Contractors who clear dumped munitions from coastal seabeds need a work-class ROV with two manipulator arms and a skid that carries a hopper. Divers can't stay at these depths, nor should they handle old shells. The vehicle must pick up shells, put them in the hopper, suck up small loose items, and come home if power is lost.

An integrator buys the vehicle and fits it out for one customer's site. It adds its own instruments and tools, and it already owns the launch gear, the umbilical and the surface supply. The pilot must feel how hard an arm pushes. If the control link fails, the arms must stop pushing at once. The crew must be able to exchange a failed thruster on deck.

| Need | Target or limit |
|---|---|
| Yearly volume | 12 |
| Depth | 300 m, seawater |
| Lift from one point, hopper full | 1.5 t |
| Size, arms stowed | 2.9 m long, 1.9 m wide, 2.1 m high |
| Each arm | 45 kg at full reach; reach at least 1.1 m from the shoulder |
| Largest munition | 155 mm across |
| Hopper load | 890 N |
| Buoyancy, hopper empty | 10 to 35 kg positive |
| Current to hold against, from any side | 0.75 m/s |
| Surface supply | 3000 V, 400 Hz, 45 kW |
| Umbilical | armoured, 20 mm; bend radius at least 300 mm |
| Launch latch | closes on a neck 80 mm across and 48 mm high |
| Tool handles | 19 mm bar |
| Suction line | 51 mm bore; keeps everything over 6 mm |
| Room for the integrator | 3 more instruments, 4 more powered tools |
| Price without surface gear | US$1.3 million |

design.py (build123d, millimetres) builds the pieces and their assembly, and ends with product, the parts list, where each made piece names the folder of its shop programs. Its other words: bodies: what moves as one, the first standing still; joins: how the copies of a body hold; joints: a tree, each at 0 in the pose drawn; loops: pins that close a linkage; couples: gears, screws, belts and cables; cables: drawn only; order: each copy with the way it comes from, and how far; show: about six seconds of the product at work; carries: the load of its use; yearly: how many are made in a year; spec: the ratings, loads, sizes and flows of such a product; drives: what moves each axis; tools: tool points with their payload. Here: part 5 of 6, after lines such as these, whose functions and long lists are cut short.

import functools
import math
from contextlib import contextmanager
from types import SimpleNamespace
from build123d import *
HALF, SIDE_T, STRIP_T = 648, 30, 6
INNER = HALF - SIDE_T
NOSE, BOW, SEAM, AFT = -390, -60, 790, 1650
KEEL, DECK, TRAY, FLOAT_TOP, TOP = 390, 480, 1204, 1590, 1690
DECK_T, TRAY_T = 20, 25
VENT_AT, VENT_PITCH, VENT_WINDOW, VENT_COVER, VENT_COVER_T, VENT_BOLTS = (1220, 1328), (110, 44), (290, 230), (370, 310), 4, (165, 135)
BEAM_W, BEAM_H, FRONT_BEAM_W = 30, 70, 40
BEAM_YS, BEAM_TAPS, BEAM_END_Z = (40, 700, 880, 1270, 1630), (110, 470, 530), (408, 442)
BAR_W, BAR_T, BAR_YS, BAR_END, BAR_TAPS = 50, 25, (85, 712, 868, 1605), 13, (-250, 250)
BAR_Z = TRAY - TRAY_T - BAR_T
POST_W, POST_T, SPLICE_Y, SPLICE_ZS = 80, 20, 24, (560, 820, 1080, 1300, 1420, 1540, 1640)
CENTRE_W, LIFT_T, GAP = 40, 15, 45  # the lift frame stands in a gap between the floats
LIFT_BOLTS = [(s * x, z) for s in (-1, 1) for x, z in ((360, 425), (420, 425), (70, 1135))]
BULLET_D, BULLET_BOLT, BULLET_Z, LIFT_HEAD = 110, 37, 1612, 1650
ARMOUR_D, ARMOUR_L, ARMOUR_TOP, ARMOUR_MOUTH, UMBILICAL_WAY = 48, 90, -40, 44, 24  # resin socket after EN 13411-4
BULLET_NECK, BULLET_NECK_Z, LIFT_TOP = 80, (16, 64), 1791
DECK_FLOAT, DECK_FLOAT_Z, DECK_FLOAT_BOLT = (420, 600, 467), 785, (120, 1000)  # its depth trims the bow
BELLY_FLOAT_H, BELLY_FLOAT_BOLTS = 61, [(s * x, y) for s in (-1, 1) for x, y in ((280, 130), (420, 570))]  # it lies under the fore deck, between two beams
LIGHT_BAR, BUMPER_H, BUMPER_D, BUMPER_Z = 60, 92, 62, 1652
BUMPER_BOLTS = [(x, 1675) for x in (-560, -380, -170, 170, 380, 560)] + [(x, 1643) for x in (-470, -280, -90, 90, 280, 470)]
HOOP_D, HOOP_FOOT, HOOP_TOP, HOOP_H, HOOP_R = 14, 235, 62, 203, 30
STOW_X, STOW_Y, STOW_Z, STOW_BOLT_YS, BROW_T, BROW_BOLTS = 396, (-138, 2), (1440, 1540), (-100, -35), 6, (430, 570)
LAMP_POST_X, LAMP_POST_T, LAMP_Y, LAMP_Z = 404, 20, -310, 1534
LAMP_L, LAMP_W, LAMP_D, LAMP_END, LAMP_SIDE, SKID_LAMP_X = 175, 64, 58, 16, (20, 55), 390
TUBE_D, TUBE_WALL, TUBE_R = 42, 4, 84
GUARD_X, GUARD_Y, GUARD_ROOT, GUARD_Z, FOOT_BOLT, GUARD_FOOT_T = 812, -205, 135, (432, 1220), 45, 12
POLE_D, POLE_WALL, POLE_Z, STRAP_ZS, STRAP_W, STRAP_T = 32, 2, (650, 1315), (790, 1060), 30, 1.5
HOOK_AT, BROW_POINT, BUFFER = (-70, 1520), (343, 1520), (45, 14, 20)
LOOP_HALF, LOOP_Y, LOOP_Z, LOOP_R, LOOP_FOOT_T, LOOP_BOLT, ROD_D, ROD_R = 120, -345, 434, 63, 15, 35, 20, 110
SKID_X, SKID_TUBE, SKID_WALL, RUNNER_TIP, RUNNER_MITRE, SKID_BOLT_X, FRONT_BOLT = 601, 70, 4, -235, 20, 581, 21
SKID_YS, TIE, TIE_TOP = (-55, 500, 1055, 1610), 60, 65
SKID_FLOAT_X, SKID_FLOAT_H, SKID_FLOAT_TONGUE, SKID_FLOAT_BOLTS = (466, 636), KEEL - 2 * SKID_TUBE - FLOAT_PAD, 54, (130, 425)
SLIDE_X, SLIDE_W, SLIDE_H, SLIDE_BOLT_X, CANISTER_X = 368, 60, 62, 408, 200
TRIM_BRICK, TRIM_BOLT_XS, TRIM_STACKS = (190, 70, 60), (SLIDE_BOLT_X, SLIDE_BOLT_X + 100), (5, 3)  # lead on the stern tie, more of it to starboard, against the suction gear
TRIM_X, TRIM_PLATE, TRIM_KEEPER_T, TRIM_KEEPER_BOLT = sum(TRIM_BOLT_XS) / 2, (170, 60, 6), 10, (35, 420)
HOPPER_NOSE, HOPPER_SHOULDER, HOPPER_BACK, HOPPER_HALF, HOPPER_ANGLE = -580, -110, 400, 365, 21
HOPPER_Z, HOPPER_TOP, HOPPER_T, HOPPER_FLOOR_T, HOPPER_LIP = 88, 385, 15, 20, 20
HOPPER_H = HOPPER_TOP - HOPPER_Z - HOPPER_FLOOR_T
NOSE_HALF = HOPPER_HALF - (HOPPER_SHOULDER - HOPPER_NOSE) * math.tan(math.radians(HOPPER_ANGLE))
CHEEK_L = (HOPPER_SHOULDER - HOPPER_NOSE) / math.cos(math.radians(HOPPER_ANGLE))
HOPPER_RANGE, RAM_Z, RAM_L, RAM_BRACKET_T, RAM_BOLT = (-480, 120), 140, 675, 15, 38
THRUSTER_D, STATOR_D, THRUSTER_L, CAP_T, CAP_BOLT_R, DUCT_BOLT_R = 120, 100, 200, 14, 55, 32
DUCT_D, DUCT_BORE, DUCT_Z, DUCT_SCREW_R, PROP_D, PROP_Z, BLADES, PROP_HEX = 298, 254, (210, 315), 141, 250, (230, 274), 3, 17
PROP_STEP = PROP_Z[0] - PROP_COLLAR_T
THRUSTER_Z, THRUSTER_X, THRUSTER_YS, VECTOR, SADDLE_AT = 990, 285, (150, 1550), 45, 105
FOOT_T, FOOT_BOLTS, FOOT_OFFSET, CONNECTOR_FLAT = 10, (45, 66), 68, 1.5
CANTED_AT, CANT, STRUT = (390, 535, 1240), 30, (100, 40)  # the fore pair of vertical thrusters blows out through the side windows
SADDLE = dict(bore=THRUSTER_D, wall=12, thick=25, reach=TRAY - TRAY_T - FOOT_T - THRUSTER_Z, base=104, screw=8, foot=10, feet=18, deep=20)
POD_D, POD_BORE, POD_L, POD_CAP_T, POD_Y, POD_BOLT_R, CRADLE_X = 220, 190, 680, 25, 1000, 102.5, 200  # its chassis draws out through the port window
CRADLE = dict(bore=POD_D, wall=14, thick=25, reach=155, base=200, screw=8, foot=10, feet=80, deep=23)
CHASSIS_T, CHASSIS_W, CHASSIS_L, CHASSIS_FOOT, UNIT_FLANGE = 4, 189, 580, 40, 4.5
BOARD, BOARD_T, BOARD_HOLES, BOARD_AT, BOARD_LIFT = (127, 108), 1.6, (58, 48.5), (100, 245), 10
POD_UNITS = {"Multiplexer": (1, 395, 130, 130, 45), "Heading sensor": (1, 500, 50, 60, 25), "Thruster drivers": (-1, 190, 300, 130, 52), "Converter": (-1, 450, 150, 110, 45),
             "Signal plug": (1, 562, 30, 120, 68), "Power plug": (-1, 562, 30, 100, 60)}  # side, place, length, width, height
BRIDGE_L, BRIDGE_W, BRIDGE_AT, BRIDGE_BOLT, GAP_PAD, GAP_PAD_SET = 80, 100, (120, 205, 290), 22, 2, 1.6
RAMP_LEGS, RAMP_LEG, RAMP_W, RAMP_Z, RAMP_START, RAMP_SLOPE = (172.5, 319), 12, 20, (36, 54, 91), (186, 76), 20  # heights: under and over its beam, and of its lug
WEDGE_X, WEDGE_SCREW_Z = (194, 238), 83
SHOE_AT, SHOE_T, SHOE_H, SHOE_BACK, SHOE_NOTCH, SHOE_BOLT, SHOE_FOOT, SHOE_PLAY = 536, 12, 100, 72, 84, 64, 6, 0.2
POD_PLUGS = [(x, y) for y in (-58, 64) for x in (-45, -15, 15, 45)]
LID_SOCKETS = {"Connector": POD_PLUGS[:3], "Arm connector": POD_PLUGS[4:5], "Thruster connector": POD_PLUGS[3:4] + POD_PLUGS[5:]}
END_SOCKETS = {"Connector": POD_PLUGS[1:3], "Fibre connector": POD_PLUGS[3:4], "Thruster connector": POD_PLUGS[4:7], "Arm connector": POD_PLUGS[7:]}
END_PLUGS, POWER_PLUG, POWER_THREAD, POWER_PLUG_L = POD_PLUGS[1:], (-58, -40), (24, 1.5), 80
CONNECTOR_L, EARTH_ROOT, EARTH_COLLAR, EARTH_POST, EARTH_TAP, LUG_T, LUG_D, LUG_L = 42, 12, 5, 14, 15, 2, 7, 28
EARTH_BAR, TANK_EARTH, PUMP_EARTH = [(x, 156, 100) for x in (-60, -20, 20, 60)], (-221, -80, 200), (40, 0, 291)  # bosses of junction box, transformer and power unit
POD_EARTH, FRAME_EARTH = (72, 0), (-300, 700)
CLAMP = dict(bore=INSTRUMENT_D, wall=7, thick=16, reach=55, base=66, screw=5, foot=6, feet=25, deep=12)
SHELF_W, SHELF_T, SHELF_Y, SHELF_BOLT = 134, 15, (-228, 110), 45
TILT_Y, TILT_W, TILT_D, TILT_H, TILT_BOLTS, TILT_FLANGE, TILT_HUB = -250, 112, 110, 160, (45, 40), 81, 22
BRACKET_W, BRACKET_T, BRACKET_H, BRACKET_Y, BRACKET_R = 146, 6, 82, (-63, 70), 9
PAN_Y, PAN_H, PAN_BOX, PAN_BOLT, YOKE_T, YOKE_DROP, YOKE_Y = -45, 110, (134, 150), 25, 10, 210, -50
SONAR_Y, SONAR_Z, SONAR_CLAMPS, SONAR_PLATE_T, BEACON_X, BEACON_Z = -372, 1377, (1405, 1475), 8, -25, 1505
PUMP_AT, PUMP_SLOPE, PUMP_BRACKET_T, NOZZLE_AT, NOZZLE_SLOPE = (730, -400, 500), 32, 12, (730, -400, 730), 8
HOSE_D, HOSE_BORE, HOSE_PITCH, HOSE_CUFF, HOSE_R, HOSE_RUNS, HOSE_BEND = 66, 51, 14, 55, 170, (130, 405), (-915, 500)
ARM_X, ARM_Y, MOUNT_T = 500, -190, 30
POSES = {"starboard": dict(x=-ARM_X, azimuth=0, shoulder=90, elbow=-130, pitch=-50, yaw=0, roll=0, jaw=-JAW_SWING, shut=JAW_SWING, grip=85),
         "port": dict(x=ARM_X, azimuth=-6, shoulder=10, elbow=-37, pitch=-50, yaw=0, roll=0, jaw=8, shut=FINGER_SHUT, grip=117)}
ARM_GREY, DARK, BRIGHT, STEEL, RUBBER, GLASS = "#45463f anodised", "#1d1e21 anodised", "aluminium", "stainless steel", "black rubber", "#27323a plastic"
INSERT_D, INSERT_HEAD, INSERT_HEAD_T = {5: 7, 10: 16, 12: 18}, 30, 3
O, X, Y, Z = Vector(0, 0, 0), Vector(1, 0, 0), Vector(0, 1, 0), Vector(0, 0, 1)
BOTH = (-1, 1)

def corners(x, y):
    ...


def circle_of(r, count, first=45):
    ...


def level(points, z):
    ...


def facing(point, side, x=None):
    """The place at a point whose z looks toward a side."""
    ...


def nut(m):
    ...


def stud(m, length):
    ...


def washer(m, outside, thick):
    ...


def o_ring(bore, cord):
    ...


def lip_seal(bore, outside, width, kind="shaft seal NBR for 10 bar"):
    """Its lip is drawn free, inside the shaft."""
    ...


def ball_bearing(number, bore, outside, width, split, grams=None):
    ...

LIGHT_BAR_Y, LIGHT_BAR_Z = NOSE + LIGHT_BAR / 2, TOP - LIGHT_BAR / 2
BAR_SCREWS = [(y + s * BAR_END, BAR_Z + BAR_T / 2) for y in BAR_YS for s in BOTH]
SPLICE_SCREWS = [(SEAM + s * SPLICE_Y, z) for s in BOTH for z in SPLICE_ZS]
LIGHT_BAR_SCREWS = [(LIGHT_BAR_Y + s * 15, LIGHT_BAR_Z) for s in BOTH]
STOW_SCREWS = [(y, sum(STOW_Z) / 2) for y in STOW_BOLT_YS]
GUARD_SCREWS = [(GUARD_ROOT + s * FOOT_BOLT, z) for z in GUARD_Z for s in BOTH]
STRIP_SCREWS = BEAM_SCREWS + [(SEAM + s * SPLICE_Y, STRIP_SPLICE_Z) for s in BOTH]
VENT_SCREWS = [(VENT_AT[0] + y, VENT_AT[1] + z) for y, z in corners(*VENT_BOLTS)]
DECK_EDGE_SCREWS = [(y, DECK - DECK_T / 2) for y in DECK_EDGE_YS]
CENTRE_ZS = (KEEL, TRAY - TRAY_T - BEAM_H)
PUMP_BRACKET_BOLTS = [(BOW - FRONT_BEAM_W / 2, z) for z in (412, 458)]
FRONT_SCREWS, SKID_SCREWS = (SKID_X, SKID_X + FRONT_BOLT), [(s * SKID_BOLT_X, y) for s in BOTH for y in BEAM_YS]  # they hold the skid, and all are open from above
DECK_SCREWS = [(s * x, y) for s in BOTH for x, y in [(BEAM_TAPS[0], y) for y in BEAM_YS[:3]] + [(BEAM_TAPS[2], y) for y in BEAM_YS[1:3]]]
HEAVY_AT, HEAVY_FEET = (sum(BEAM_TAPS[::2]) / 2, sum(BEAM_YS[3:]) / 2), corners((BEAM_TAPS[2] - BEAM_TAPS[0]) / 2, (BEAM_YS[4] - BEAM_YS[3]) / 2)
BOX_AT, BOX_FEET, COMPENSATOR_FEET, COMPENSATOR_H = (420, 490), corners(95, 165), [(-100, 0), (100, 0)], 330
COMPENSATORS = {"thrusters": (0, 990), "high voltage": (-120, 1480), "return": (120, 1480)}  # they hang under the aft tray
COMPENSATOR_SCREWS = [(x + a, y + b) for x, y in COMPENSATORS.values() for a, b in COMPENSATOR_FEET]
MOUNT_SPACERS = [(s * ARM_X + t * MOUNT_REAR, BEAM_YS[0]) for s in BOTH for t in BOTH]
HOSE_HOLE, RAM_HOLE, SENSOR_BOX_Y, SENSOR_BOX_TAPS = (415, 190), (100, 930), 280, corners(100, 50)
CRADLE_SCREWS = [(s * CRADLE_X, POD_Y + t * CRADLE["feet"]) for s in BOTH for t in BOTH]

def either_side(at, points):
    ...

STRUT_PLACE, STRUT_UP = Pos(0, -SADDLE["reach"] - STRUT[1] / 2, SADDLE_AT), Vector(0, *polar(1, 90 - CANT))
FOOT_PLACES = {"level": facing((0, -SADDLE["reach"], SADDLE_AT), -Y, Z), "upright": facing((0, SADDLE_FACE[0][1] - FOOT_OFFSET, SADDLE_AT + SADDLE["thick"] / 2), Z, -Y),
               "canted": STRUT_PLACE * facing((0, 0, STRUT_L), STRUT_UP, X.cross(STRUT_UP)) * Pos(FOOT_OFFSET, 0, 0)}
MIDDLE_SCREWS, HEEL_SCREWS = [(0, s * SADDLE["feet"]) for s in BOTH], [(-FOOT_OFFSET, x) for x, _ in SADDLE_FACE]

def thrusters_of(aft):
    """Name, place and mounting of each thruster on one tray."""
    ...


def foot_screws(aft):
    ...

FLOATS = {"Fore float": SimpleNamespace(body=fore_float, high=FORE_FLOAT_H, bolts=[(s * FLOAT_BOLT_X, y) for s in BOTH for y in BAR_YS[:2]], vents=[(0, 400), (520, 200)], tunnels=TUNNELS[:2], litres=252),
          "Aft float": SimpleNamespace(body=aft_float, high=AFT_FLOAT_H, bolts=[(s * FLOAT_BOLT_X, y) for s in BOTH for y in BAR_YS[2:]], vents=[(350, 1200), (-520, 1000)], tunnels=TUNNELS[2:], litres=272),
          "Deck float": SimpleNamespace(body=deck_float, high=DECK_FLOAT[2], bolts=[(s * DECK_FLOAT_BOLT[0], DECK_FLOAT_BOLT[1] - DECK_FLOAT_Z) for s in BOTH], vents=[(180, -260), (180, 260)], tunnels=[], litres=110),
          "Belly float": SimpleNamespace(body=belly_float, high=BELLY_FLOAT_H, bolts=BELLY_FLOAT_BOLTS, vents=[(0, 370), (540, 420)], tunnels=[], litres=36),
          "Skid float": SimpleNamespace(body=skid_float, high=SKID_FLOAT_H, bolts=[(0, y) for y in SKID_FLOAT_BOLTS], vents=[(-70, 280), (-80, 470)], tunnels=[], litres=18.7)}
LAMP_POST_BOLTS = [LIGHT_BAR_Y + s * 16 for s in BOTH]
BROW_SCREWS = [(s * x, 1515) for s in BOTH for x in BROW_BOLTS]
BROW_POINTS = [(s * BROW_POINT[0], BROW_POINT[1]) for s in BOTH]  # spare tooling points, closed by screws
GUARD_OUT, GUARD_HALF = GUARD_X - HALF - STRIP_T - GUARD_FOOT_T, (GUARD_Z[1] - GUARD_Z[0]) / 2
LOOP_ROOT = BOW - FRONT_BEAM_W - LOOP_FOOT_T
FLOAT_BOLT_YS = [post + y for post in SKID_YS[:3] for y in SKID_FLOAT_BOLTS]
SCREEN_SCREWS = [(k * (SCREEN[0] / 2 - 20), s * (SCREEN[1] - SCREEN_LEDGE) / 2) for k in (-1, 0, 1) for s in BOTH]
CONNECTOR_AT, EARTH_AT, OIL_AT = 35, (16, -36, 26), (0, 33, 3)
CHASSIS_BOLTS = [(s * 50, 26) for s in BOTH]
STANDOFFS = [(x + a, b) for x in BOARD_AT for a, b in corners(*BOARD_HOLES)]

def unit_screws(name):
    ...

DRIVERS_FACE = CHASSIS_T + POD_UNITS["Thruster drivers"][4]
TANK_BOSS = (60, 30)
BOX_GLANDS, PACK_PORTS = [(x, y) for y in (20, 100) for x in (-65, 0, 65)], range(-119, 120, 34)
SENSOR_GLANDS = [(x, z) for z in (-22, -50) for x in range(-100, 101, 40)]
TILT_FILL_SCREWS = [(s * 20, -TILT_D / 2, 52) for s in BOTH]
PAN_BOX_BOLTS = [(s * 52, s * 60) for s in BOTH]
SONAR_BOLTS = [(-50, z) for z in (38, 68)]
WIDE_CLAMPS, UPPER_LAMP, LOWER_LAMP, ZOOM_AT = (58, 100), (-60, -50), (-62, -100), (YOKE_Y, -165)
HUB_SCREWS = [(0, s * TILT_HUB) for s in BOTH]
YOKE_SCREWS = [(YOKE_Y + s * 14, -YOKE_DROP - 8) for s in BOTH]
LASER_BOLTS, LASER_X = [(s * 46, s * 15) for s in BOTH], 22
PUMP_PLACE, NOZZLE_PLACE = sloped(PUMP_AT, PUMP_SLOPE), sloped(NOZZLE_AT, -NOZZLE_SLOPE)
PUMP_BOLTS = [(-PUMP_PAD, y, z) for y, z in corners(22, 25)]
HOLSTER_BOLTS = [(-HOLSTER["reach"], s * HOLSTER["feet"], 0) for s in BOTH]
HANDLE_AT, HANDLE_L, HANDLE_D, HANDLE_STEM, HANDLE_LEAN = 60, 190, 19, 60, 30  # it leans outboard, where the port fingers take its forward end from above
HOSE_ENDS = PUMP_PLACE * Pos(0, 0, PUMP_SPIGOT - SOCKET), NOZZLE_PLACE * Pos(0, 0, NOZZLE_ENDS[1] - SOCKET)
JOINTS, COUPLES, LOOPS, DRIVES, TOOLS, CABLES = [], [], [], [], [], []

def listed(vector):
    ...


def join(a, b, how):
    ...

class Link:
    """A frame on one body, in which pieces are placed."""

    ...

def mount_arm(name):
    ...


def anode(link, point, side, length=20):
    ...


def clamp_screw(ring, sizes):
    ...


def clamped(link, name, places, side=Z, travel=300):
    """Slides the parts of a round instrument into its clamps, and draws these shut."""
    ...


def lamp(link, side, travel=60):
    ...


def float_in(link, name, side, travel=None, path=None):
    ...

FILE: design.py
def thruster(name, a, mount):
    rotor = a.at(body=name).joint("hinge", a)
    rings = ball_bearing(6204, 20, 47, 14, 28.6)
    housing = a.put("Thruster housing")
    stator = a.put("Thruster stator", side=-Z, travel=180)
    with a.group(name + " rotor", -Z):
        shaft = rotor.put("Thruster shaft")
        magnets = rotor.put("Thruster rotor", Pos(0, 0, 57), -Z)
        bearings = [a.bearing(rings, Pos(0, 0, 12), rotor, -Z, 30), a.bearing(rings, Pos(0, 0, 152), rotor, Z)]
    with a.group(name + " cap", -Z, 40):
        a.put("Thruster cap")
        a.screws("Cap screw", 4, 8, Z, [EARTH_AT])
        a.put(o_ring(97, 2), Pos(0, 0, 20), Z, 20)
    a.screws("Cap screw", 5, 22, -Z, level(circle_of(CAP_BOLT_R, 4), 0))
    join(housing, [stator, bearings[1][0], a.put(lip_seal(20, 35, 7), Pos(0, 0, THRUSTER_L - 7), Z, 100)], "press")
    join(shaft, [b[1] for b in bearings], "press")
    join(shaft, magnets, "glue")
    ring = a.at(Pos(0, 0, SADDLE_AT))
    join(ring.put("Thruster saddle", side=-Z), housing, "clamp")
    clamp_screw(ring, SADDLE)
    if mount == "canted":
        strut = a.at(STRUT_PLACE)
        strut.put("Thruster strut", side=-Y, travel=30)
        strut.screws("Cap screw", 10, 55, -Y, [(s * SADDLE["feet"], -STRUT[1] / 2, 0) for s in BOTH])
    foot = a.at(FOOT_PLACES[mount])
    foot.put("Thruster foot", side=Z, travel=30)
    foot.screws("Sunk screw", 10, 25, Z, level(MIDDLE_SCREWS if mount == "level" else HEEL_SCREWS, FOOT_T))
    MOTORS[name] = a, a.elbows(-Z, [OIL_AT], -Y if mount == "canted" else X if mount == "upright" else Y)[0]
    THRUSTERS[name] = a.connectors("Thruster connector", -Y, [(0, CONNECTOR_FLAT - THRUSTER_D / 2, CONNECTOR_AT)])[0]
    a.put("Duct spider", side=Z)
    a.screws("Cap screw", 5, 20, Z, level(circle_of(DUCT_BOLT_R, 4), DUCT_Z[0]))
    with a.group(name + " duct", Z, 150):
        a.inserts(a.put("Duct"), 5, 12, -Z, level(circle_of(DUCT_SCREW_R, 4, 0), DUCT_Z[0]), headed=False)
    spokes = level(circle_of(DUCT_SCREW_R, 4, 0), THRUSTER_L)
    for s, points in zip(BOTH, (spokes[2:], spokes[:2])):
        a.screws("Cap screw", 5, 22, -Z, points, path=[Z * -30, X * s * 250])
    rotor.put("Thrust collar", Pos(0, 0, PROP_STEP), Z)
    rotor.put("Propeller", Pos(0, 0, PROP_Z[0]), Z)
    rotor.put(washer(8, 30, 2), Pos(0, 0, PROP_Z[1]), Z, 60)
    rotor.screws("Cap screw", 8, 20, Z, [(0, 0, PROP_Z[1] + 2)], 70)
    rotor.driven([stator, magnets], 22, 30, 9000)


def panel(link, s, inner, thick):
    """The frame of a plate that stands fore and aft, between inner and inner + thick from the middle on side s."""
    return link.at(facing((inner if s > 0 else -inner - thick, 0, 0), X, Y))


def across(s, x, points):
    return [(s * x, y, z) for y, z in points]


def build_skid():
    runners, rails = [frame.put("Runner", Pos(SKID_X, 0, SKID_TUBE / 2))], []
    ties = frame.each("Skid tie", [Pos(0, y, TIE_TOP - TIE / 2) for y in SKID_YS], Z)
    runners.append(frame.put("Runner", Pos(-SKID_X, 0, SKID_TUBE / 2) * Rot(0, 180, 0), -X))
    bracket = frame.at(facing((0, SKID_YS[3] - TIE / 2, 0), -Y, X))
    join(ties[3], bracket.put("Ram bracket", side=Z), "weld")  # all TIG fillets
    for s, runner in zip((1, -1), runners):
        posts = frame.each("Skid post", [Pos(s * SKID_X, y, SKID_TUBE) for y in SKID_YS], Z)
        join(runner, ties + posts, "weld")
        rails.append(frame.put("Skid rail", Pos(s * SKID_X, 0, KEEL - SKID_TUBE / 2), Z))
        join(rails[-1], posts, "weld")
    seats_of_nuts = [(rail, [(s * SKID_BOLT_X, y, KEEL) for y in BEAM_YS] + [(s * x, BOW - FRONT_BEAM_W / 2, KEEL) for x in FRONT_SCREWS]) for s, rail in zip((1, -1), rails)]
    seats_of_nuts += [(tie, [(s * x, y, TIE_TOP) for s in BOTH for x in (SLIDE_BOLT_X, CANISTER_X, TRIM_BOLT_XS[1])[:1 + (y > 0) + (y == SKID_YS[3])]]) for tie, y in zip(ties, SKID_YS)]
    seats_of_nuts += [(runner, [(s * SKID_X, y, SKID_TUBE) for y in FLOAT_BOLT_YS]) for s, runner in zip((1, -1), runners)]
    for tube, points in seats_of_nuts:
        for copy in frame.each("Rivet nut", [Pos(*p) for p in points], Z, 30):
            join(copy, tube, "stake")
    for s, rail in zip(BOTH, rails[::-1]):
        join(rail, frame.each("Float pad", [Pos(s * SKID_X, y, KEEL - SKID_TUBE) for y in SKID_YS[:3]], -Z, 30), "glue")
        for y in SKID_YS[2::-1]:
            bay = frame.at(Pos(s * SKID_X, y, SKID_TUBE + SKID_FLOAT_H * (s < 0)) * Rot(0, 90 - 90 * s, 0))
            float_in(bay, "Skid float", -X, 250)
        join(ties[0], frame.put("Float buffer", Pos(s * (SKID_FLOAT_X[0] + BUFFER[0] / 2), SKID_YS[0] - (TIE - BUFFER[1]) / 2 + 1, TIE_TOP), -Y, 30), "glue")
        seat = KEEL - SKID_TUBE + SKID_WALL
        frame.each(stud(10, 290), [Pos(s * SKID_X, y, seat + 14) for y in FLOAT_BOLT_YS], Z, 350)
        frame.each(nut(10), [Pos(s * SKID_X, y, seat) for y in FLOAT_BOLT_YS], Z, 80)
    for s in BOTH:
        frame.put("Hopper slide", Pos(s * SLIDE_X, SKID_YS[1], TIE_TOP) * Rot(0, 0, 90 - 90 * s), Z, 400)
        frame.each(washer(10, 20, 2), [Pos(s * SLIDE_BOLT_X, y, TIE_TOP + SLIDE_H - 22) for y in SKID_YS[:3]], Z, 100)
        frame.screws("Cap screw", 10, 65, Z, [(s * SLIDE_BOLT_X, y, TIE_TOP + SLIDE_H - 20) for y in SKID_YS[:3]], 100)
        anode(frame, (s * CANISTER_X, SKID_YS[1], TIE_TOP), Z, 30)
    for s, count in zip(BOTH, TRIM_STACKS):
        stern, high = frame.at(Pos(0, SKID_YS[3], TIE_TOP)), count * TRIM_BRICK[2]
        stern.each(stud(10, high + 40), [Pos(s * x, 0, high + 19) for x in TRIM_BOLT_XS], Z, 40)
        for k in range(count):
            stern.put("Trim weight", Pos(s * TRIM_X, 0, k * TRIM_BRICK[2]), Y, 100)
        stern.put("Trim plate", Pos(s * TRIM_X, 0, high), Z, 25)
        stern.each(nut(10), [Pos(s * x, 0, high + TRIM_PLATE[2]) for x in TRIM_BOLT_XS], Z, 25)
    hopper = frame.at(Pos(0, 0, HOPPER_Z), "hopper").joint("slide", frame, -Y, HOPPER_RANGE)
    ram = frame.at(facing((0, SKID_YS[3] - TIE / 2 - RAM_BRACKET_T, RAM_Z), -Y, X))
    rod = ram.at(Pos(0, 0, 20 - HOPPER_RANGE[0]), hopper.body)
    hopper.driven(ram.step([ram.copy("Hopper cylinder"), rod.copy("Hopper cylinder rod")], Y, 300), 1500, 2500, 100)  # pull and push at the 20 bar that the valve pack leaves it; the full hopper needs 750 N
    ram.screws("Cap screw", 8, 30, -Z, [(s * RAM_BOLT, 0, -RAM_BRACKET_T) for s in BOTH])
    anode(bracket, (0, RAM_Z + 50, 0), -Z)
    with hopper.group("hopper", -Y, 700):
        walls = hopper.at(Pos(0, 0, HOPPER_FLOOR_T + HOPPER_H / 2))
        floor = hopper.put("Hopper floor")
        nose = walls.put("Hopper nose", Pos(-NOSE_HALF, HOPPER_NOSE), Z, 300)
        back = walls.put("Hopper back", Pos(HOPPER_HALF - HOPPER_T, HOPPER_BACK) * Rot(0, 0, 180), Z, 300)
        join(floor, [nose, back], "weld")  # extrusion welds
        for half in (Location(), Rot(0, 180, 0)):
            slope = walls.at(half * Pos(NOSE_HALF, HOPPER_NOSE) * Rot(0, 0, 90 - HOPPER_ANGLE))
            cheek_copy = slope.put("Hopper cheek", side=-Y)
            side = walls.put("Hopper side", half * Pos(HOPPER_HALF, HOPPER_SHOULDER) * Rot(0, 0, 90), Z, 300)
            join(cheek_copy, [floor, nose, side], "weld")
            join(side, [floor, back], "weld")
            screen = slope.at(facing((CHEEK_L / 2, 0, 0), -Y, X))
            screen.put("Drain screen", side=Z, travel=20)
            screen.screws("Button screw", 4, 10, Z, level(SCREEN_SCREWS, 0))
    rod.put(washer(16, 56, 5), Pos(0, 0, RAM_L - 10 + HOPPER_T), path=[Z * 40, Y * 300])
    rod.put(nut(16), Pos(0, 0, RAM_L - 5 + HOPPER_T), path=[Z * 40, Y * 300])
    for s in BOTH:
        frame.put("Filter canister", Pos(s * CANISTER_X, SKID_YS[2], TIE_TOP), Z, 400)
        frame.screws("Cap screw", 10, 30, Z, [(s * CANISTER_X, y, TIE_TOP + 10) for y in SKID_YS[2:]])
    return ram


def build_pod():
    pod = frame.at(facing((-POD_L / 2, POD_Y, DECK + CRADLE["reach"]), X, Y))
    lid, end = pod.at(Pos(0, 0, POD_L)), pod.at(Rot(0, 180, 0))
    chassis = lid.at(facing((0, 0, -20), Y, -Z))
    tube = pod.put("Pod tube")
    for s in BOTH:
        ring = pod.at(Pos(0, 0, POD_L / 2 + s * CRADLE_X))
        join(ring.put("Pod cradle", side=Z * s), tube, "clamp")
        clamp_screw(ring, CRADLE)
    for cap, name in ((lid, "Pod lid"), (end, "Pod end")):
        with cap.group(name, Z, 600 if cap is lid else 60):
            cap.put(name)
            cap.put(o_ring(186, 4), Pos(0, 0, -10), -Z, 30)
            for kind, points in (LID_SOCKETS if cap is lid else END_SOCKETS).items():
                cap.connectors(kind, Z, level(points, POD_CAP_T))
            if cap is end:
                cap.put("Power connector", Pos(*POWER_PLUG, POD_CAP_T), Z, 25)
                cap.put("Depth sensor", Pos(0, 0, POD_CAP_T), Z, 15)
                EARTHS["Pod"], = cap.earth_studs(Z, [(*POD_EARTH, POD_CAP_T)], Y)
            else:
                chassis.put("Pod chassis", side=X, travel=30)
                chassis.screws("Cap screw", 6, 16, X, [(CHASSIS_T, y, z) for y, z in CHASSIS_BOLTS])
                for s in BOTH:
                    chassis.put("Chassis shoe", facing((SHOE_AT, 0, 0), X * s, Y * s), Y * s, 40)
                chassis.screws("Cap screw", 4, 10, Z, [(SHOE_AT, s * SHOE_BOLT, SHOE_FOOT) for s in BOTH])
                chassis.each("Board spacer", [Pos(*p) for p in STANDOFFS], Z, 10)
                chassis.each("Servo board", [Pos(x, 0, BOARD_LIFT) for x in BOARD_AT], Z, 30)
                chassis.screws("Cap screw", 3, 6, Z, level(STANDOFFS, BOARD_LIFT + BOARD_T))
                chassis.put("Wedge ramp", side=Z, travel=30)
                chassis.screws("Sunk screw", 4, 12, -Z, [(x, 0, -CHASSIS_T) for x in RAMP_LEGS])
                for unit, (s, x, *_) in POD_UNITS.items():
                    face = 0 if s > 0 else -CHASSIS_T
                    chassis.put(unit, facing((x, 0, face), Z * s, X), Z * s, 60)
                    chassis.screws("Cap screw", 4, 8, Z * s, level(unit_screws(unit), face + UNIT_FLANGE * s))
                chassis.each("Gap pad", [facing((x, 0, 0), X, -Y) for x in BRIDGE_AT], -Z, 60)
                chassis.each("Heat bridge", [facing((x, 0, 0), X, -Y) for x in BRIDGE_AT], -Z, 60)
                chassis.each("Shoulder screw", [facing((x + s * BRIDGE_BOLT, 0, -DRIVERS_FACE), -Z) for x in BRIDGE_AT for s in BOTH], -Z, 50)
                chassis.put("Pod wedge", side=Z, travel=30)
                chassis.put(washer(6, 18, 1.6), facing((WEDGE_X[1], 0, WEDGE_SCREW_Z), X), X, 20)
                chassis.screws("Cap screw", 6, 70, X, [(WEDGE_X[1] + 1.6, 0, WEDGE_SCREW_Z)])  # slack until the lid is home; a long key then draws it from the tube's open far end
        cap.screws("Cap screw", 6, 35, Z, level(circle_of(POD_BOLT_R, 6, 0), POD_CAP_T))
    return chassis

def build_deck():
    deck = frame.at(Pos(0, 0, DECK))
    front = frame.at(Pos(0, BOW - FRONT_BEAM_W / 2, KEEL))
    front.put("Front beam", side=Z)
    front.screws("Cap screw", 10, 110, Z, [(s * x, 0, DECK - KEEL) for s in BOTH for x in FRONT_SCREWS])
    for s in BOTH:
        LAMPS.append(lamp(front.at(facing((s * SKID_LAMP_X, 0, -LAMP_W / 2), X * s, Z * -s)), -Y, 120))
        front.screws("Sunk screw", 8, 100, Z, [(s * (SKID_LAMP_X + x), 0, DECK - KEEL) for x in LAMP_SIDE])
    frame.each("Cross beam", [Pos(0, y, KEEL) for y in BEAM_YS], Z)
    frame.screws("Sunk screw", 10, 90, Z, level(SKID_SCREWS, KEEL + BEAM_H))
    for s in BOTH:
        keeper = frame.at(facing((s * TRIM_X, BEAM_YS[-1] + BEAM_W / 2, 0), Y, -X))
        keeper.put("Trim keeper", side=Z, travel=30)
        keeper.screws("Cap screw", 10, 25, Z, [(t * TRIM_KEEPER_BOLT[0], TRIM_KEEPER_BOLT[1], TRIM_KEEPER_T) for t in BOTH])
    centre = frame.at(Pos(0, SEAM, 0))
    with centre.group("lift frame", Z):
        centre.put("Frame post", facing((INNER - POST_T, 0, 0), X, Y))
        centre.each("Centre beam", [Pos(0, 0, z) for z in CENTRE_ZS], -X)
        centre.put("Frame post", facing((POST_T - INNER, 0, 0), -X, -Y), -X)
        for s in BOTH:
            centre.screws("Sunk screw", 10, 40, X * s, [(s * INNER, 0, z - KEEL + low) for low in CENTRE_ZS for z in BEAM_END_Z])
            centre.put("Lift plate", facing((0, s * CENTRE_W / 2, 0), Y * s, X * -s), Y * s)
        centre.screws("Bolt", 12, 90, -Y, [(x, -CENTRE_W / 2 - LIFT_T, z) for x, z in LIFT_BOLTS])
        centre.each(nut(12), [facing((x, CENTRE_W / 2 + LIFT_T, z), Y) for x, z in LIFT_BOLTS], Y, 30)
        EARTHS["Lift frame"], = centre.earth_studs(-Y, [(FRAME_EARTH[0], -CENTRE_W / 2 - LIFT_T, FRAME_EARTH[1])], Z)
    with deck.group("fore deck", Z, 150):
        sheet, belly = deck.put("Fore deck"), deck.at(Pos(0, 0, -DECK_T - BELLY_FLOAT_H))
        deck.inserts(sheet, 10, DECK_T, -Z, level(either_side(BOX_AT, BOX_FEET), -DECK_T))
        deck.inserts(sheet, 10, DECK_T, Z, level(BELLY_FLOAT_BOLTS, 0))
        float_in(belly, "Belly float", -Z, 100)
        belly.each(washer(10, 44, 4), [Pos(*p, -4) for p in BELLY_FLOAT_BOLTS], -Z, 20)
        belly.screws("Button screw", 10, 80, -Z, level(BELLY_FLOAT_BOLTS, -4))
    deck.each("Deck spacer", [Pos(*p, -DECK_T) for p in MOUNT_SPACERS], Z, 30)
    with deck.group("aft deck", Z):
        sheet = deck.put("Aft deck")
        for s in BOTH:
            frame.inserts(sheet, 5, 12, X * s, across(s, INNER - 1, DECK_EDGE_SCREWS), headed=False)
        with deck.group("pod", Z):
            pod = build_pod()
        deck.screws("Cap screw", 10, 40, -Z, level(CRADLE_SCREWS, -DECK_T))
    deck.screws("Sunk screw", 10, 40, Z, level(DECK_SCREWS, 0))
    deck.each("Deck spacer", [Pos(*p, -DECK_T) for p in either_side(HEAVY_AT, HEAVY_FEET)], Z, 30)
    for at, feet, length, names in ((HEAVY_AT, HEAVY_FEET, 50, ("Transformer", "Power unit")), (BOX_AT, BOX_FEET, 25, ("Junction box", "Valve pack"))):
        for s, name in zip(BOTH, names):
            unit = deck.at(Pos(s * at[0], at[1]))
            if name == "Junction box":  # its studs look toward the lift plate, so they go in on the bench
                with unit.group("junction box", Z, 400):
                    unit.put(name)
                    EARTHS[name] = unit.earth_studs(Y, EARTH_BAR, Z)
            else:
                unit.put(name, side=Z, travel=400)
        deck.screws("Cap screw", 10, length, Z, level(either_side(at, feet), 12 if at is HEAVY_AT else 10), 400)
    EARTHS["Transformer"], = deck.at(Pos(-HEAVY_AT[0], HEAVY_AT[1])).earth_studs(-X, [TANK_EARTH], -Y)
    EARTHS["Power unit"], = deck.at(Pos(*HEAVY_AT)).earth_studs(Z, [PUMP_EARTH], -Y)
    block = frame.at(facing((0, SEAM - CENTRE_W / 2 - LIFT_T, DECK_FLOAT_Z), -Y, X))
    bolts, length = FLOATS["Deck float"].bolts, DECK_FLOAT[2] + LIFT_T + 18
    float_in(block, "Deck float", Z, 400)
    block.each(stud(12, length), [Pos(*p, length - LIFT_T) for p in bolts], Z, length + 5)
    block.each(washer(12, 37, 3), [Pos(*p, DECK_FLOAT[2]) for p in bolts], Z, 40)
    block.each(nut(12), [Pos(*p, DECK_FLOAT[2] + 3) for p in bolts], Z, 40)
    return pod


def build_sides():
    fore_frames = {}

    def guard_inserts(s, points):
        frame.inserts(fore_frames[s], 10, SIDE_T + INSERT_HEAD_T, X * -s, across(s, INNER - INSERT_HEAD_T, points))

    for s in BOTH:
        with frame.group(f"fore side frame {s}", X * s, 150):
            fore_frames[s] = panel(frame, s, INNER, SIDE_T).put("Fore side frame")
            guard_inserts(s, GUARD_SCREWS[:2])
        aft_frame = panel(frame, s, INNER, SIDE_T).put("Aft side frame", side=Z * s)
        frame.inserts(aft_frame, 5, 12, X * s, across(s, HALF, VENT_SCREWS), headed=False)
        panel(frame, s, HALF, VENT_COVER_T).put("Vent cover", Pos(*VENT_AT), Z * s)
        frame.screws("Button screw", 5, 16, X * s, across(s, HALF + VENT_COVER_T, VENT_SCREWS))
        for name in ("Side strip", "Aft side strip"):
            panel(frame, s, HALF, STRIP_T).put(name, side=Z * s)
        frame.screws("Button screw", 10, 55, X * s, across(s, HALF + STRIP_T, STRIP_SCREWS))
        frame.screws("Button screw", 5, 40, X * s, across(s, HALF, DECK_EDGE_SCREWS))
        frame.screws("Button screw", 10, 50, X * s, across(s, HALF, SPLICE_SCREWS))
    for aft, end in ((False, "fore"), (True, "aft")):
        bars = BAR_YS[2:] if aft else BAR_YS[:2]
        with frame.group(end + " tray", Z, 900):
            sheet = frame.put(end.capitalize() + " tray", Pos(0, 0, TRAY))
            frame.inserts(sheet, 12, TRAY_T, Z, level(foot_screws(aft), TRAY))
            frame.each("Upper bar", [Pos(0, y, BAR_Z) for y in bars], -Z)
            frame.screws("Sunk screw", 8, 45, Z, [(x, y, TRAY) for x in BAR_TAPS for y in bars])
            if aft:
                frame.inserts(sheet, 10, TRAY_T, Z, level(COMPENSATOR_SCREWS, TRAY))
                frame.each("Compensator", [facing((*p, TRAY - TRAY_T), -Z, X) for p in COMPENSATORS.values()], -Z)
                frame.screws("Cap screw", 10, 30, -Z, level(COMPENSATOR_SCREWS, TRAY - TRAY_T - 10), 400)
            else:
                frame.put("Sensor box", Pos(0, SENSOR_BOX_Y, TRAY - TRAY_T), -Z)
                frame.screws("Sunk screw", 8, 40, Z, [(x, SENSOR_BOX_Y + y, TRAY) for x, y in SENSOR_BOX_TAPS])
            for name, place, mount in thrusters_of(aft):
                with frame.group(name, -Z, 400):
                    thruster(name, frame.at(place), mount)
                foot = frame.at(place * FOOT_PLACES[mount])  # a thruster drops out with four screws
                for s in BOTH:
                    foot.screws("Cap screw", 12, 30, -Z, [(t * FOOT_BOLTS[0], s * FOOT_BOLTS[1], 0) for t in BOTH], path=[Z * -300] if "vertical" in name else [Z * -60, Y * s * 60, Z * -300])
    for s in BOTH:
        frame.screws("Button screw", 10, 50, X * s, across(s, HALF, BAR_SCREWS))
        guard_inserts(s, GUARD_SCREWS[2:])


def build_cameras():
    shelf = frame.at(Pos(0, 0, BAR_Z))
    pan = shelf.at(facing((0, PAN_Y, -SHELF_T), -Z, -X))
    swing = shelf.at(Pos(0, PAN_Y, -SHELF_T - PAN_H - 13), "zoom pan").joint("hinge", frame, Z, (-60, 60))
    lower = swing.at(Pos(0, 0, -TILT_H), "zoom tilt").joint("hinge", swing, X, (-30, 60))
    bracket = shelf.at(Pos(0, TILT_Y, 0))
    upper = bracket.at(Pos(0, 0, BRACKET_T + TILT_H) * Rot(90, 0, 0), "camera tilt").joint("hinge", frame, X, (-110, 0))
    outer = TILT_FLANGE + YOKE_T

    def ring_on(link, point, side, axis, depth, kind="Cap screw"):
        """An instrument clamp whose foot stands at a point of a plate, screwed on from behind."""
        ring = link.at(facing(Vector(point) + side * CLAMP["reach"], axis, side.cross(axis)))
        copy = ring.put("Instrument clamp", side=Y, travel=30)
        ring.screws(kind, 6, {8: 16, 10: 18, 16: 25, 60: 70}[depth], -Y, [(s * CLAMP["feet"], -CLAMP["reach"] - depth, 0) for s in BOTH])
        return ring, copy

    def lamp_on(link, s, y, z):
        fitted = lamp(link.at(Pos(s * (outer + LAMP_W / 2), y, z)), X * s)
        link.screws("Cap screw", 8, 20, X * -s, [(s * TILT_FLANGE, y, z + at) for at in LAMP_SIDE])
        LAMPS.append(fitted)

    with shelf.group("camera stack", path=[Z * -40, Y * -600]):
        shelf.put("Camera shelf")
        with shelf.group("pan and tilt", -Z):
            swing.driven(pan.step([pan.copy("Pan unit"), pan.at(body=swing.body).copy("Pan unit flange")]), 30, 40, 30)
            lower.driven(swing.step([swing.copy("Tilt unit", Rot(180, 0, 0)), lower.copy("Tilt unit shaft")], -Z), 30, 40, 30)
            swing.at(Rot(180, 0, 0)).each("Bleed screw", [facing(p, -Y) for p in TILT_FILL_SCREWS], -Y, 10)
            swing.screws("Sunk screw", 8, 25, Z, level(corners(*TILT_BOLTS), 12))
            shelf.put("Pan box", Pos(0, PAN_Y, -SHELF_T), Z)
        shelf.screws("Sunk screw", 6, 25, Z, [(x, PAN_Y + y, 0) for x, y in corners(PAN_BOLT, PAN_BOLT)])
        shelf.screws("Sunk screw", 6, 30, Z, [(x, PAN_Y + y, 0) for x, y in PAN_BOX_BOLTS])
        anode(shelf, (0, BAR_YS[0] - 10, -SHELF_T), -Z)
        for s in BOTH:
            with lower.group(f"yoke plate {s}", X * s):
                panel(lower, s, TILT_FLANGE, YOKE_T).put("Yoke plate")
                if s > 0:
                    zoom = ring_on(lower, (outer, *ZOOM_AT), X, -Y, YOKE_T)
                    lamp_on(lower, s, *LOWER_LAMP)
            lower.screws("Cap screw", 8, 25, X * s, across(s, outer, HUB_SCREWS))
        bar = lower.at(Pos(0, YOKE_Y, -YOKE_DROP))
        with bar.group("yoke bar", -Z):
            bar.put("Yoke bar")
            small = ring_on(bar, O, Z, -Y, 16, "Sunk screw")
            bar.put("Laser block", Pos(0, 0, -16), -Z, 30)
            bar.screws("Sunk screw", 6, 30, Z, level(LASER_BOLTS, 0))
            bar.each("Laser", [facing((s * LASER_X, 60, -41), -Y) for s in BOTH], -Y)
            bar.screws("Set screw", 4, 10, -Z, [(s * LASER_X, 0, -63.5) for s in BOTH])
        for s in BOTH:
            lower.screws("Cap screw", 6, 20, X * s, across(s, outer, YOKE_SCREWS))
        zoom = clamped(zoom[0].at(Pos(0, 0, -200)), ["Zoom camera", "Zoom camera port"], [zoom])
        small = clamped(small[0].at(Pos(0, 0, -95)), ["Small camera", "Small camera port"], [small])
        with bracket.group("upper tilt", Z):
            bracket.put("Tilt bracket")
            with bracket.group("sonar", Z):
                panel(frame, -1, BRACKET_W / 2 - BRACKET_T - SONAR_PLATE_T, SONAR_PLATE_T).put("Sonar plate")
                rings = [ring_on(frame, (BRACKET_T + SONAR_PLATE_T - BRACKET_W / 2, SONAR_Y, z), X, Z, SONAR_PLATE_T) for z in SONAR_CLAMPS]
                sonar = rings[0][0].at(Pos(0, 0, SONAR_Z - SONAR_CLAMPS[0]))
                clamped(sonar, ["Sonar", "Sonar boot"], rings)
            bracket.screws("Cap screw", 6, 14, -X, across(-1, BRACKET_W / 2, SONAR_BOLTS))
            upper.driven(bracket.step([bracket.copy("Tilt unit", Pos(0, 0, BRACKET_T)), upper.copy("Tilt unit shaft")], Y, 200), 30, 40, 30)
            bracket.at(Pos(0, 0, BRACKET_T)).each("Bleed screw", [facing(p, -Y) for p in TILT_FILL_SCREWS], -Y, 10)
            bracket.screws("Cap screw", 8, 20, -Z, level([p for p in corners(*TILT_BOLTS) if p[1] < 0], 0))
        bracket.screws("Cap screw", 8, 35, -Z, level([p for p in corners(*TILT_BOLTS) if p[1] > 0], -SHELF_T))
        for s in BOTH:
            with upper.group(f"tilt plate {s}", X * s):
                panel(upper, s, TILT_FLANGE, YOKE_T).put("Camera plate" if s > 0 else "Lamp plate")
                if s > 0:
                    wide = [ring_on(upper, (outer, y, 0), X, -Y, YOKE_T) for y in WIDE_CLAMPS]
                else:
                    lamp_on(upper, s, *UPPER_LAMP)
            upper.screws("Cap screw", 8, 25, X * s, across(s, outer, HUB_SCREWS))
        wide = clamped(wide[1][0].at(Pos(0, 0, -20)), ["Wide camera", "Wide camera port"], wide)
    shelf.screws("Cap screw", 10, 35, -Z, [(s * SHELF_BOLT, BAR_YS[0], -SHELF_T) for s in BOTH], path=[Z * -580, X * 260, Y * -900])

    with frame.group("brow", Z, 400):
        frame.put("Brow plate", facing((0, STOW_Y[1] + BROW_T, 0), -Y, X))
        for s in BOTH:
            frame.put("Stowage block", Pos(s * STOW_X, 0, sum(STOW_Z) / 2) * Rot(0, 90 - 90 * s, 0), -Y)
            frame.put("Lashing hook", Pos(s * STOW_X, *HOOK_AT) * Rot(0, 0, 90 + 90 * s), X * -s, 30)
            frame.screws("Button screw", 8, 25, X * -s, [(s * (STOW_X - 3), *HOOK_AT)])
        frame.screws("Sunk screw", 8, 25, Y, [(x, STOW_Y[1] + BROW_T, z) for x, z in BROW_SCREWS])
        frame.each(washer(8, 30, 2), [facing((x, STOW_Y[1], z), -Y) for x, z in BROW_POINTS], -Y, 20)
        frame.screws("Button screw", 8, 8, -Y, [(x, STOW_Y[1] - 2, z) for x, z in BROW_POINTS])
    with frame.group("light bar", Z, 400):
        frame.put("Light bar", Pos(0, LIGHT_BAR_Y, LIGHT_BAR_Z))
        ring = ring_on(frame, (BEACON_X, NOSE + LIGHT_BAR, LIGHT_BAR_Z), Y, Z, LIGHT_BAR, "Sunk screw")
        beacon = ring[0].at(Pos(0, 0, BEACON_Z - LIGHT_BAR_Z))
        clamped(beacon, ["Beacon", "Beacon neck", "Beacon transducer"], [ring])
        frame.put("Top hoop", Pos(0, LIGHT_BAR_Y, TOP), Z, 60)
        frame.screws("Set screw", 8, 20, Y, [(s * HOOP_FOOT, LIGHT_BAR_Y + HOOP_D / 2 + 20, LIGHT_BAR_Z + 12) for s in BOTH])
        for s in BOTH:
            panel(frame, s, LAMP_POST_X, LAMP_POST_T).put("Lamp post", side=-Y, travel=40)
            frame.screws("Sunk screw", 8, 80, Z, [(s * (LAMP_POST_X + LAMP_POST_T / 2), y, TOP) for y in LAMP_POST_BOLTS])
            LAMPS.append(lamp(frame.at(facing((s * (LAMP_POST_X + LAMP_POST_T), LAMP_Y, LAMP_Z), X * s, Z * -s)), Z))
            frame.screws("Cap screw", 8, 30, X * -s, [(s * LAMP_POST_X, LAMP_Y, LAMP_Z + t * LAMP_END) for t in BOTH])
    for s in BOTH:
        frame.screws("Button screw", 10, 50, X * s, across(s, HALF, STOW_SCREWS + LIGHT_BAR_SCREWS))
    frame.put("Bumper", Pos(0, NOSE, BUMPER_Z), -Y)
    frame.each(washer(8, 16, 2), [facing((x, NOSE - 30, z), -Y) for x, z in BUMPER_BOLTS], -Y, 90)
    frame.screws("Cap screw", 8, 45, -Y, [(x, NOSE - 32, z) for x, z in BUMPER_BOLTS], 90)
    return SimpleNamespace(upper=upper, lower=lower, swing=swing, sonar=sonar, beacon=beacon, bar=bar, zoom=zoom, small=small, wide=wide)


def build_top():
    top = frame.at(Pos(0, 0, TRAY))
    for name in ("Fore float", "Aft float"):
        bolts, high = FLOATS[name].bolts, FLOATS[name].high
        length = high + TRAY_T + BAR_T + 24
        float_in(top, name, Z, 600)
        frame.each(stud(12, length), [Pos(*p, BAR_Z + length) for p in bolts], Z, length + 10)
        top.each(washer(12, 37, 3), [Pos(*p, high) for p in bolts], Z, 40)
        top.each(nut(12), [Pos(*p, high + 3) for p in bolts], Z, 40)
    bullet = frame.at(Pos(0, SEAM, LIFT_HEAD))
    with bullet.group("umbilical's end", Z):
        bullet.put("Lift bullet")
        socket = bullet.at(Pos(0, 0, ARMOUR_TOP))
        with socket.group("armour's socket", -Z, 150):
            join(socket.put("Armour socket"), socket.put("Umbilical potting", in_place="poured"), "glue")
        bullet.screws("Set screw", 8, 20, X, [(ARMOUR_D / 2 - 0.1 + 20, 0, 8)], 40)
    frame.screws("Bolt", 16, 100, -Y, [(s * BULLET_BOLT, SEAM - CENTRE_W / 2 - LIFT_T, BULLET_Z) for s in BOTH], 200)
    frame.each(nut(16), [facing((s * BULLET_BOLT, SEAM + CENTRE_W / 2 + LIFT_T, BULLET_Z), Y) for s in BOTH], Y, 40)


def build_guards():
    for s in BOTH:
        side = frame.at(Pos(s * HALF, GUARD_ROOT, sum(GUARD_Z) / 2) * Rot(0, 90 - 90 * s, 0))
        side.each(washer(10, 30, STRIP_T), [facing((0, t * FOOT_BOLT, s * GUARD_HALF), X) for t in BOTH], X, 30)  # they pack the upper foot out to the side strip
        with side.group(f"side guard {s}", X):
            tube = side.put("Side guard", Pos(STRIP_T + GUARD_FOOT_T, 0, 0))
            join(tube, side.each("Guard foot", [facing((STRIP_T, 0, t * GUARD_HALF), X, Y) for t in BOTH], -X, 30), "weld")
        frame.screws("Button screw", 10, 50, X * s, across(s, HALF + STRIP_T + GUARD_FOOT_T, GUARD_SCREWS))
        if s > 0:
            inside = frame.at(Pos(GUARD_X - (TUBE_D + POLE_D) / 2, GUARD_Y))
            pole = inside.put("Guard pole", Pos(0, 0, POLE_Z[0]), -Y, 60)
            for z in STRAP_ZS:
                join(inside.put("Pole strap", Pos(0, 0, z), in_place="wound"), [pole, tube], "tie")
        bow = frame.at(Pos(s * ARM_X, LOOP_ROOT, LOOP_Z))
        with bow.group(f"guard loop {s}", -Y):
            loop = bow.put("Guard loop")
            join(loop, bow.put("Loop foot", facing((0, LOOP_FOOT_T, 0), -Y, X), Y, 30), "weld")
            join(loop, bow.put("Guard rod", Pos(0, LOOP_Y - LOOP_ROOT, -(TUBE_D + ROD_D) / 2) * Rot(0, 90 - 90 * s, 0), -Z, 30), "weld")
        bow.screws("Cap screw", 12, 35, -Y, [(t * LOOP_BOLT, 0, 0) for t in BOTH])
    pump, nozzle = frame.at(PUMP_PLACE), frame.at(NOZZLE_PLACE)
    with frame.group("suction gear", path=[Z * 30, X * 20, Y * -500]):
        panel(frame, 1, HALF, PUMP_BRACKET_T).put("Pump bracket")
        body = pump.put("Suction pump", side=X)
        pump.screws("Sunk screw", 8, 25, -X, [Vector(p) - X * PUMP_BRACKET_T for p in PUMP_BOLTS])
        ring = nozzle.at(Rot(0, 0, -90))
        holster = ring.put("Holster", side=Y)
        nozzle.screws("Sunk screw", 6, 25, -X, [Vector(p) - X * PUMP_BRACKET_T for p in HOLSTER_BOLTS])
        with nozzle.group("nozzle", X, 100):
            tube, handle = nozzle.put("Nozzle"), nozzle.at(Rot(0, 0, HANDLE_LEAN) * Pos(HOSE_BORE / 2, 0, HANDLE_AT))
            stem = handle.put("Handle stem", facing(O, X, Z), X, 30)
            join(stem, [tube, handle.put("Handle bar", Pos(HANDLE_STEM + HANDLE_D / 2, 0, 0), X, 30)], "weld")
        join(holster, tube, "snap")
        hose = frame.put("Suction hose", in_place="threaded")
        for end, spigot in zip(HOSE_ENDS, (body, tube)):
            join(hose, [frame.put("Hose clamp", end * Pos(0, 0, 15), in_place="opened"), spigot], "clamp")
    frame.screws("Cap screw", 10, 30, X, across(1, HALF + PUMP_BRACKET_T, PUMP_BRACKET_BOLTS))
    return pump


frame, THRUSTERS, MOTORS, EARTHS, LAMPS = Link(), {}, {}, {}, []
HOPPER_RAM = build_skid()
CHASSIS = build_deck()
ARMS = {name: mount_arm(name) for name in POSES}
build_sides()
STACK = build_cameras()
build_top()
PUMP = build_guards()


# ================================================================ cables and hoses but for those on the arms and the camera stack
def cable(d, *through, finish=RUBBER):
    """Lays a cable round corners, each on its body; a bare point lies on the frame."""
    through = [spot if isinstance(spot[0], str) else frame.via(*spot) for spot in through]
    bodies, points = [spot[0] for spot in through], [Vector(spot[1]) for spot in through]
    legs = [b - a for a, b in zip(points, points[1:])]
    room = [min(14 * d, leg.length * (1 if k in (0, len(legs) - 1) else 0.5) * (1 if bodies[k] == bodies[k + 1] else 0.6)) for k, leg in enumerate(legs)]
    laid = []
    for k, leg in enumerate(legs):
        way = leg.normalized()
        start, end = (min(room[k], 1.3 * room[j]) if 0 <= j < len(legs) else 0 for j in (k - 1, k + 1))
        for body, at in ((bodies[k], points[k] + way * start), (bodies[k + 1], points[k + 1] - way * end)):
            if not laid or (at - Vector(laid[-1][1])).length > d:
                laid.append([body, listed(at), listed(way)])
    laid[-1][1] = listed(points[-1])
    CABLES.append({"d": d, "finish": finish, "through": laid})


def inner_lead(d, link, *stations, finish="#b23a2a rubber"):
    """A lead inside a housing, through stations (x, y, z, the way it runs there)."""
    CABLES.append({"d": d, "finish": finish, "through": [link.via(*at, way=way.normalized()) for *at, way in stations]})


def out_of(link, run, start=0):
    """A cable's start, and its first corner along the link's z."""
    return [link.via(0, 0, start), link.via(0, 0, start + run)]


def into(link, run, start=0):
    return out_of(link, run, start)[::-1]


def gland(s, k, run):
    """On top of the junction box (starboard) or the valve pack (port)."""
    return out_of(frame.at(Pos(s * BOX_AT[0] + BOX_GLANDS[k][0], BOX_AT[1] + BOX_GLANDS[k][1], DECK + 195)), run)


def pack_port(s, k, high, run):
    return out_of(frame.at(facing((BOX_AT[0] + s * 128, BOX_AT[1] + PACK_PORTS[k], DECK + (45, 85)[high]), X * s)), run)


def spigot_of(compensator):
    return frame.at(facing((*COMPENSATORS[compensator], TRAY - TRAY_T - COMPENSATOR_H), -Z))


def pod_plug(s, k):
    """A cable comes down to a plug at one end of the pod."""
    tip, y, z = POD_L / 2 + POD_CAP_T + CONNECTOR_L, POD_Y + POD_PLUGS[k][0], DECK + CRADLE["reach"] + POD_PLUGS[k][1]
    lane = s * (tip + (52 if k < 4 else 36))
    return [(lane, y, 820), (lane, y, z), (s * tip, y, z)]


def sensor_plug(s, k, run=40):
    """On the front (-1) or the back of the sensor box."""
    return into(frame.at(facing((SENSOR_GLANDS[k][0], SENSOR_BOX_Y + s * 90, TRAY - TRAY_T + SENSOR_GLANDS[k][1]), Y * s)), run)


# Rails: two circuits of three phases, 3000 V 400 Hz, each with its own cores in the umbilical, contactor at the surface and fuses in the junction box: 4 A to the power unit (15 kW), 7 A to the transformer;
#   600 V DC, 50 A (56 at peak), from the transformer's 63 A fuses by 2 x 16 mm2 and the power connector to the pod; 24 V, 25 A, from the pod's converter; oil at 207 bar, 38 L/min, from the power unit to the valve pack.
# Earth: the umbilical's earth core ends on the junction box's earth bar; one strap of 10 mm2 runs straight from there to the stud of each of transformer, power unit, pod and lift frame. The surface monitors the insulation.
# Thrusters: one channel of the thruster drivers each (10 A, 8 A at peak torque), phases, Hall sensors and earth in one cable from a pod plug.
# Arms: one servo board each (24 V, 1.3 A), by one lead to the valve covers: seven servo valves, the supply valve, four potentiometers and two Hall sensors; 13 L/min with every joint at full speed.
#   The valves' current is the joints' force, which the starboard hand controller feeds back; the controller and the surface cabinet are left out.
# Valve pack: 24 V, 3 A and RS-485 from the pod; it works the hopper cylinder and the suction pump, and feeds the arms.
# Sensor box: two trunks from the pod, 24 V, 17 A and four video pairs, for six lamps, three cameras, the port wrist's camera with its lamp, two lasers, sonar, beacon and three rotators (worm gears hold these; there are no brakes).
# Multiplexer: the umbilical's fibres, by the optical connector in the pod's end; the depth sensor, the heading sensor and the three compensators' level switches are its inputs.
# Compensation, 0.5 bar over the sea: one compensator for the thrusters and the sensor box, one for the transformer and the junction box, one for the power unit's inlet and the valve pack's case.
#   Each arm's gear cases, roll housing and valve covers reach that one by a drain line of their own, which carries leakage only and never meets the working return in the arm.
# Stop: the button at the surface opens both 3000 V contactors; low oil in the return opens the power unit's alone. If the telemetry fails, the converter's stop relay opens the drivers' safe-torque-off input and the arms' supply valves close.
# Cables and hoses are tied to the frame every 300; the ties aren't drawn, and lines of one loom overlap
def wire_supply():
    transformer = lambda x: into(frame.at(facing((x - HEAVY_AT[0], HEAVY_AT[1] - 175, DECK + 240), -Y)), 80)
    pump = lambda x, run: into(frame.at(facing((HEAVY_AT[0] + x, HEAVY_AT[1] - 85, DECK + 160), -Y)), run)
    cable(20, (0, SEAM, LIFT_TOP + 10), (0, SEAM, 1560), (0, SEAM, 1415), (-260, SEAM, 1415), (-260, SEAM - 33, 1250), (-260, SEAM - 33, 950), (-355, 590, 880), *gland(-1, 5, 90)[::-1], finish="#d9b62a rubber")
    cable(16, *gland(-1, 3, 210), (-485, 900, 885), (-460, 1195, 885), *transformer(-140))
    cable(16, *gland(-1, 4, 235), (-440, 880, 910), (-150, 865, 850), (170, 865, 850), (290, 1230, 825), (420, 1330, 820), (420, 1450, 835), (420, 1450, DECK + 305))
    power = frame.at(facing((-POD_L / 2 - POD_CAP_T - POWER_PLUG_L, POD_Y - POWER_PLUG[0], DECK + CRADLE["reach"] + POWER_PLUG[1]), -X))
    cable(20, *transformer(-20)[::-1], (-400, 1195, 595), (-545, 1195, 595), *into(power, 100))
    cable(8, *gland(-1, 1, 260), (-400, 900, 935), *pod_plug(-1, 0), finish="#d9b62a rubber")
    cable(10, *gland(1, 3, 150), (400, 880, 860), *pod_plug(1, 0))
    for k, x in enumerate((-325, -298)):  # pressure and return
        cable(18, *gland(1, 4 + k, 205 + 25 * k), (430 + 40 * k, 880, 900 + 25 * k), (200 + 30 * k, 1130, 880), (170 + 30 * k, 1275 + 20 * k, 650), *pump(x, 90 - 20 * k))
    spigots = {name: spigot_of(name) for name in COMPENSATORS}
    boss = lambda way: frame.at(facing(Vector(TANK_BOSS[0] - HEAVY_AT[0], HEAVY_AT[1] + TANK_BOSS[1], DECK + 340) + way * 18, way))
    cable(8, *out_of(spigots["high voltage"], 29), boss(X).via(O))
    cable(8, *out_of(boss(-Y), 260), (-520, 900, 850), (-540, 760, 850), *gland(-1, 0, 90)[::-1])
    cable(8, *out_of(spigots["return"], 40), (120, 1320, 800), *pump(-271, 45))
    cable(8, *gland(1, 0, 130), (315, 660, 805), (315, 860, 805), (250, 1085, 810), (160, 1320, 800), *into(spigots["return"], 50))  # the valve pack's case
    cable(5, *out_of(spigots["thrusters"], 25), (-300, 1015, 850), *pod_plug(-1, 2))  # level switches
    for s, name in zip(BOTH, ("high voltage", "return")):
        cable(5, *out_of(spigots[name], 20), (s * 230, 1250, 860), *pod_plug(s, 2))
        cable(12, *sensor_plug(1, 5 if s > 0 else 0, 60)[::-1], (s * 250, 435, 1125), (s * 255, 450, 945), (s * 300, 860, 930), *pod_plug(s, 1))
    to_compensator = into(spigots["thrusters"], 55)
    cable(6, *sensor_plug(1, 1, 50)[::-1], (-235, 415, 1110), (-275, 460, 920), (-330, 880, 915), *to_compensator)
    earth = functools.partial(cable, 5, finish="green yellow plastic")
    bar = EARTHS["Junction box"]
    earth(*out_of(bar[0], 170), (-550, 880, 790), (-550, 1130, 790), *into(EARTHS["Transformer"], 90))
    earth(*out_of(bar[1], 200), (-410, 850, 815), (170, 850, 815), (300, 1230, 790), *into(EARTHS["Power unit"], 80))
    earth(*out_of(bar[2], 170), *into(EARTHS["Pod"], 115))
    earth(*out_of(bar[3], 170), *into(EARTHS["Lift frame"], 50))
    for name, plug in THRUSTERS.items():
        (motor, oil), inside = MOTORS[name], 10 + CONNECTOR_FLAT - THRUSTER_D / 2
        for d, x in ((3, -2), (2, 2)):  # phases and Hall sensors, from the connector to the winding
            inner_lead(d, motor, (x, inside, CONNECTOR_AT, Y), (x, -38, CONNECTOR_AT + 10, Z))
        inner_lead(2, motor, (0, inside, CONNECTOR_AT - 4, Y), (EARTH_AT[0] - 3.5, EARTH_AT[1], EARTH_AT[2] + 2, X), finish="green yellow plastic")
        s = -1 if "starboard" in name else 1
        if name == "aft vertical thruster":
            oil_way = [(30, 1120, 800)]
        else:
            oil_way = [(s * 250, 1300, 900), (s * 160, 1080, 800)] if "aft" in name else [(s * 270, 400, 900), (s * 310, 700, 905), (s * 310, 900, 905)][("vertical" in name):]
        cable(6, *out_of(oil, 45), *oil_way, *to_compensator)
        if name == "aft vertical thruster":
            cable(10, *out_of(plug, 45), (-147, 1092, 1040), (380, 1092, 1000), *pod_plug(1, 3))
        elif "vertical" in name:
            cable(10, *out_of(plug, 42), (s * 350, 680, 965), (s * 335, 860, 965), *pod_plug(s, 5))
        elif "fore" in name:
            cable(10, *out_of(plug, 42), (s * 200, 290, 1135), (s * 235, 420, 1020), (s * 238, 620, 965), (s * 320, 860, 950), *pod_plug(s, 6))
        else:
            cable(10, *out_of(plug, 42), (s * 200, 1420, 1135), (s * 260, 1200, 1000), *pod_plug(s, 7))
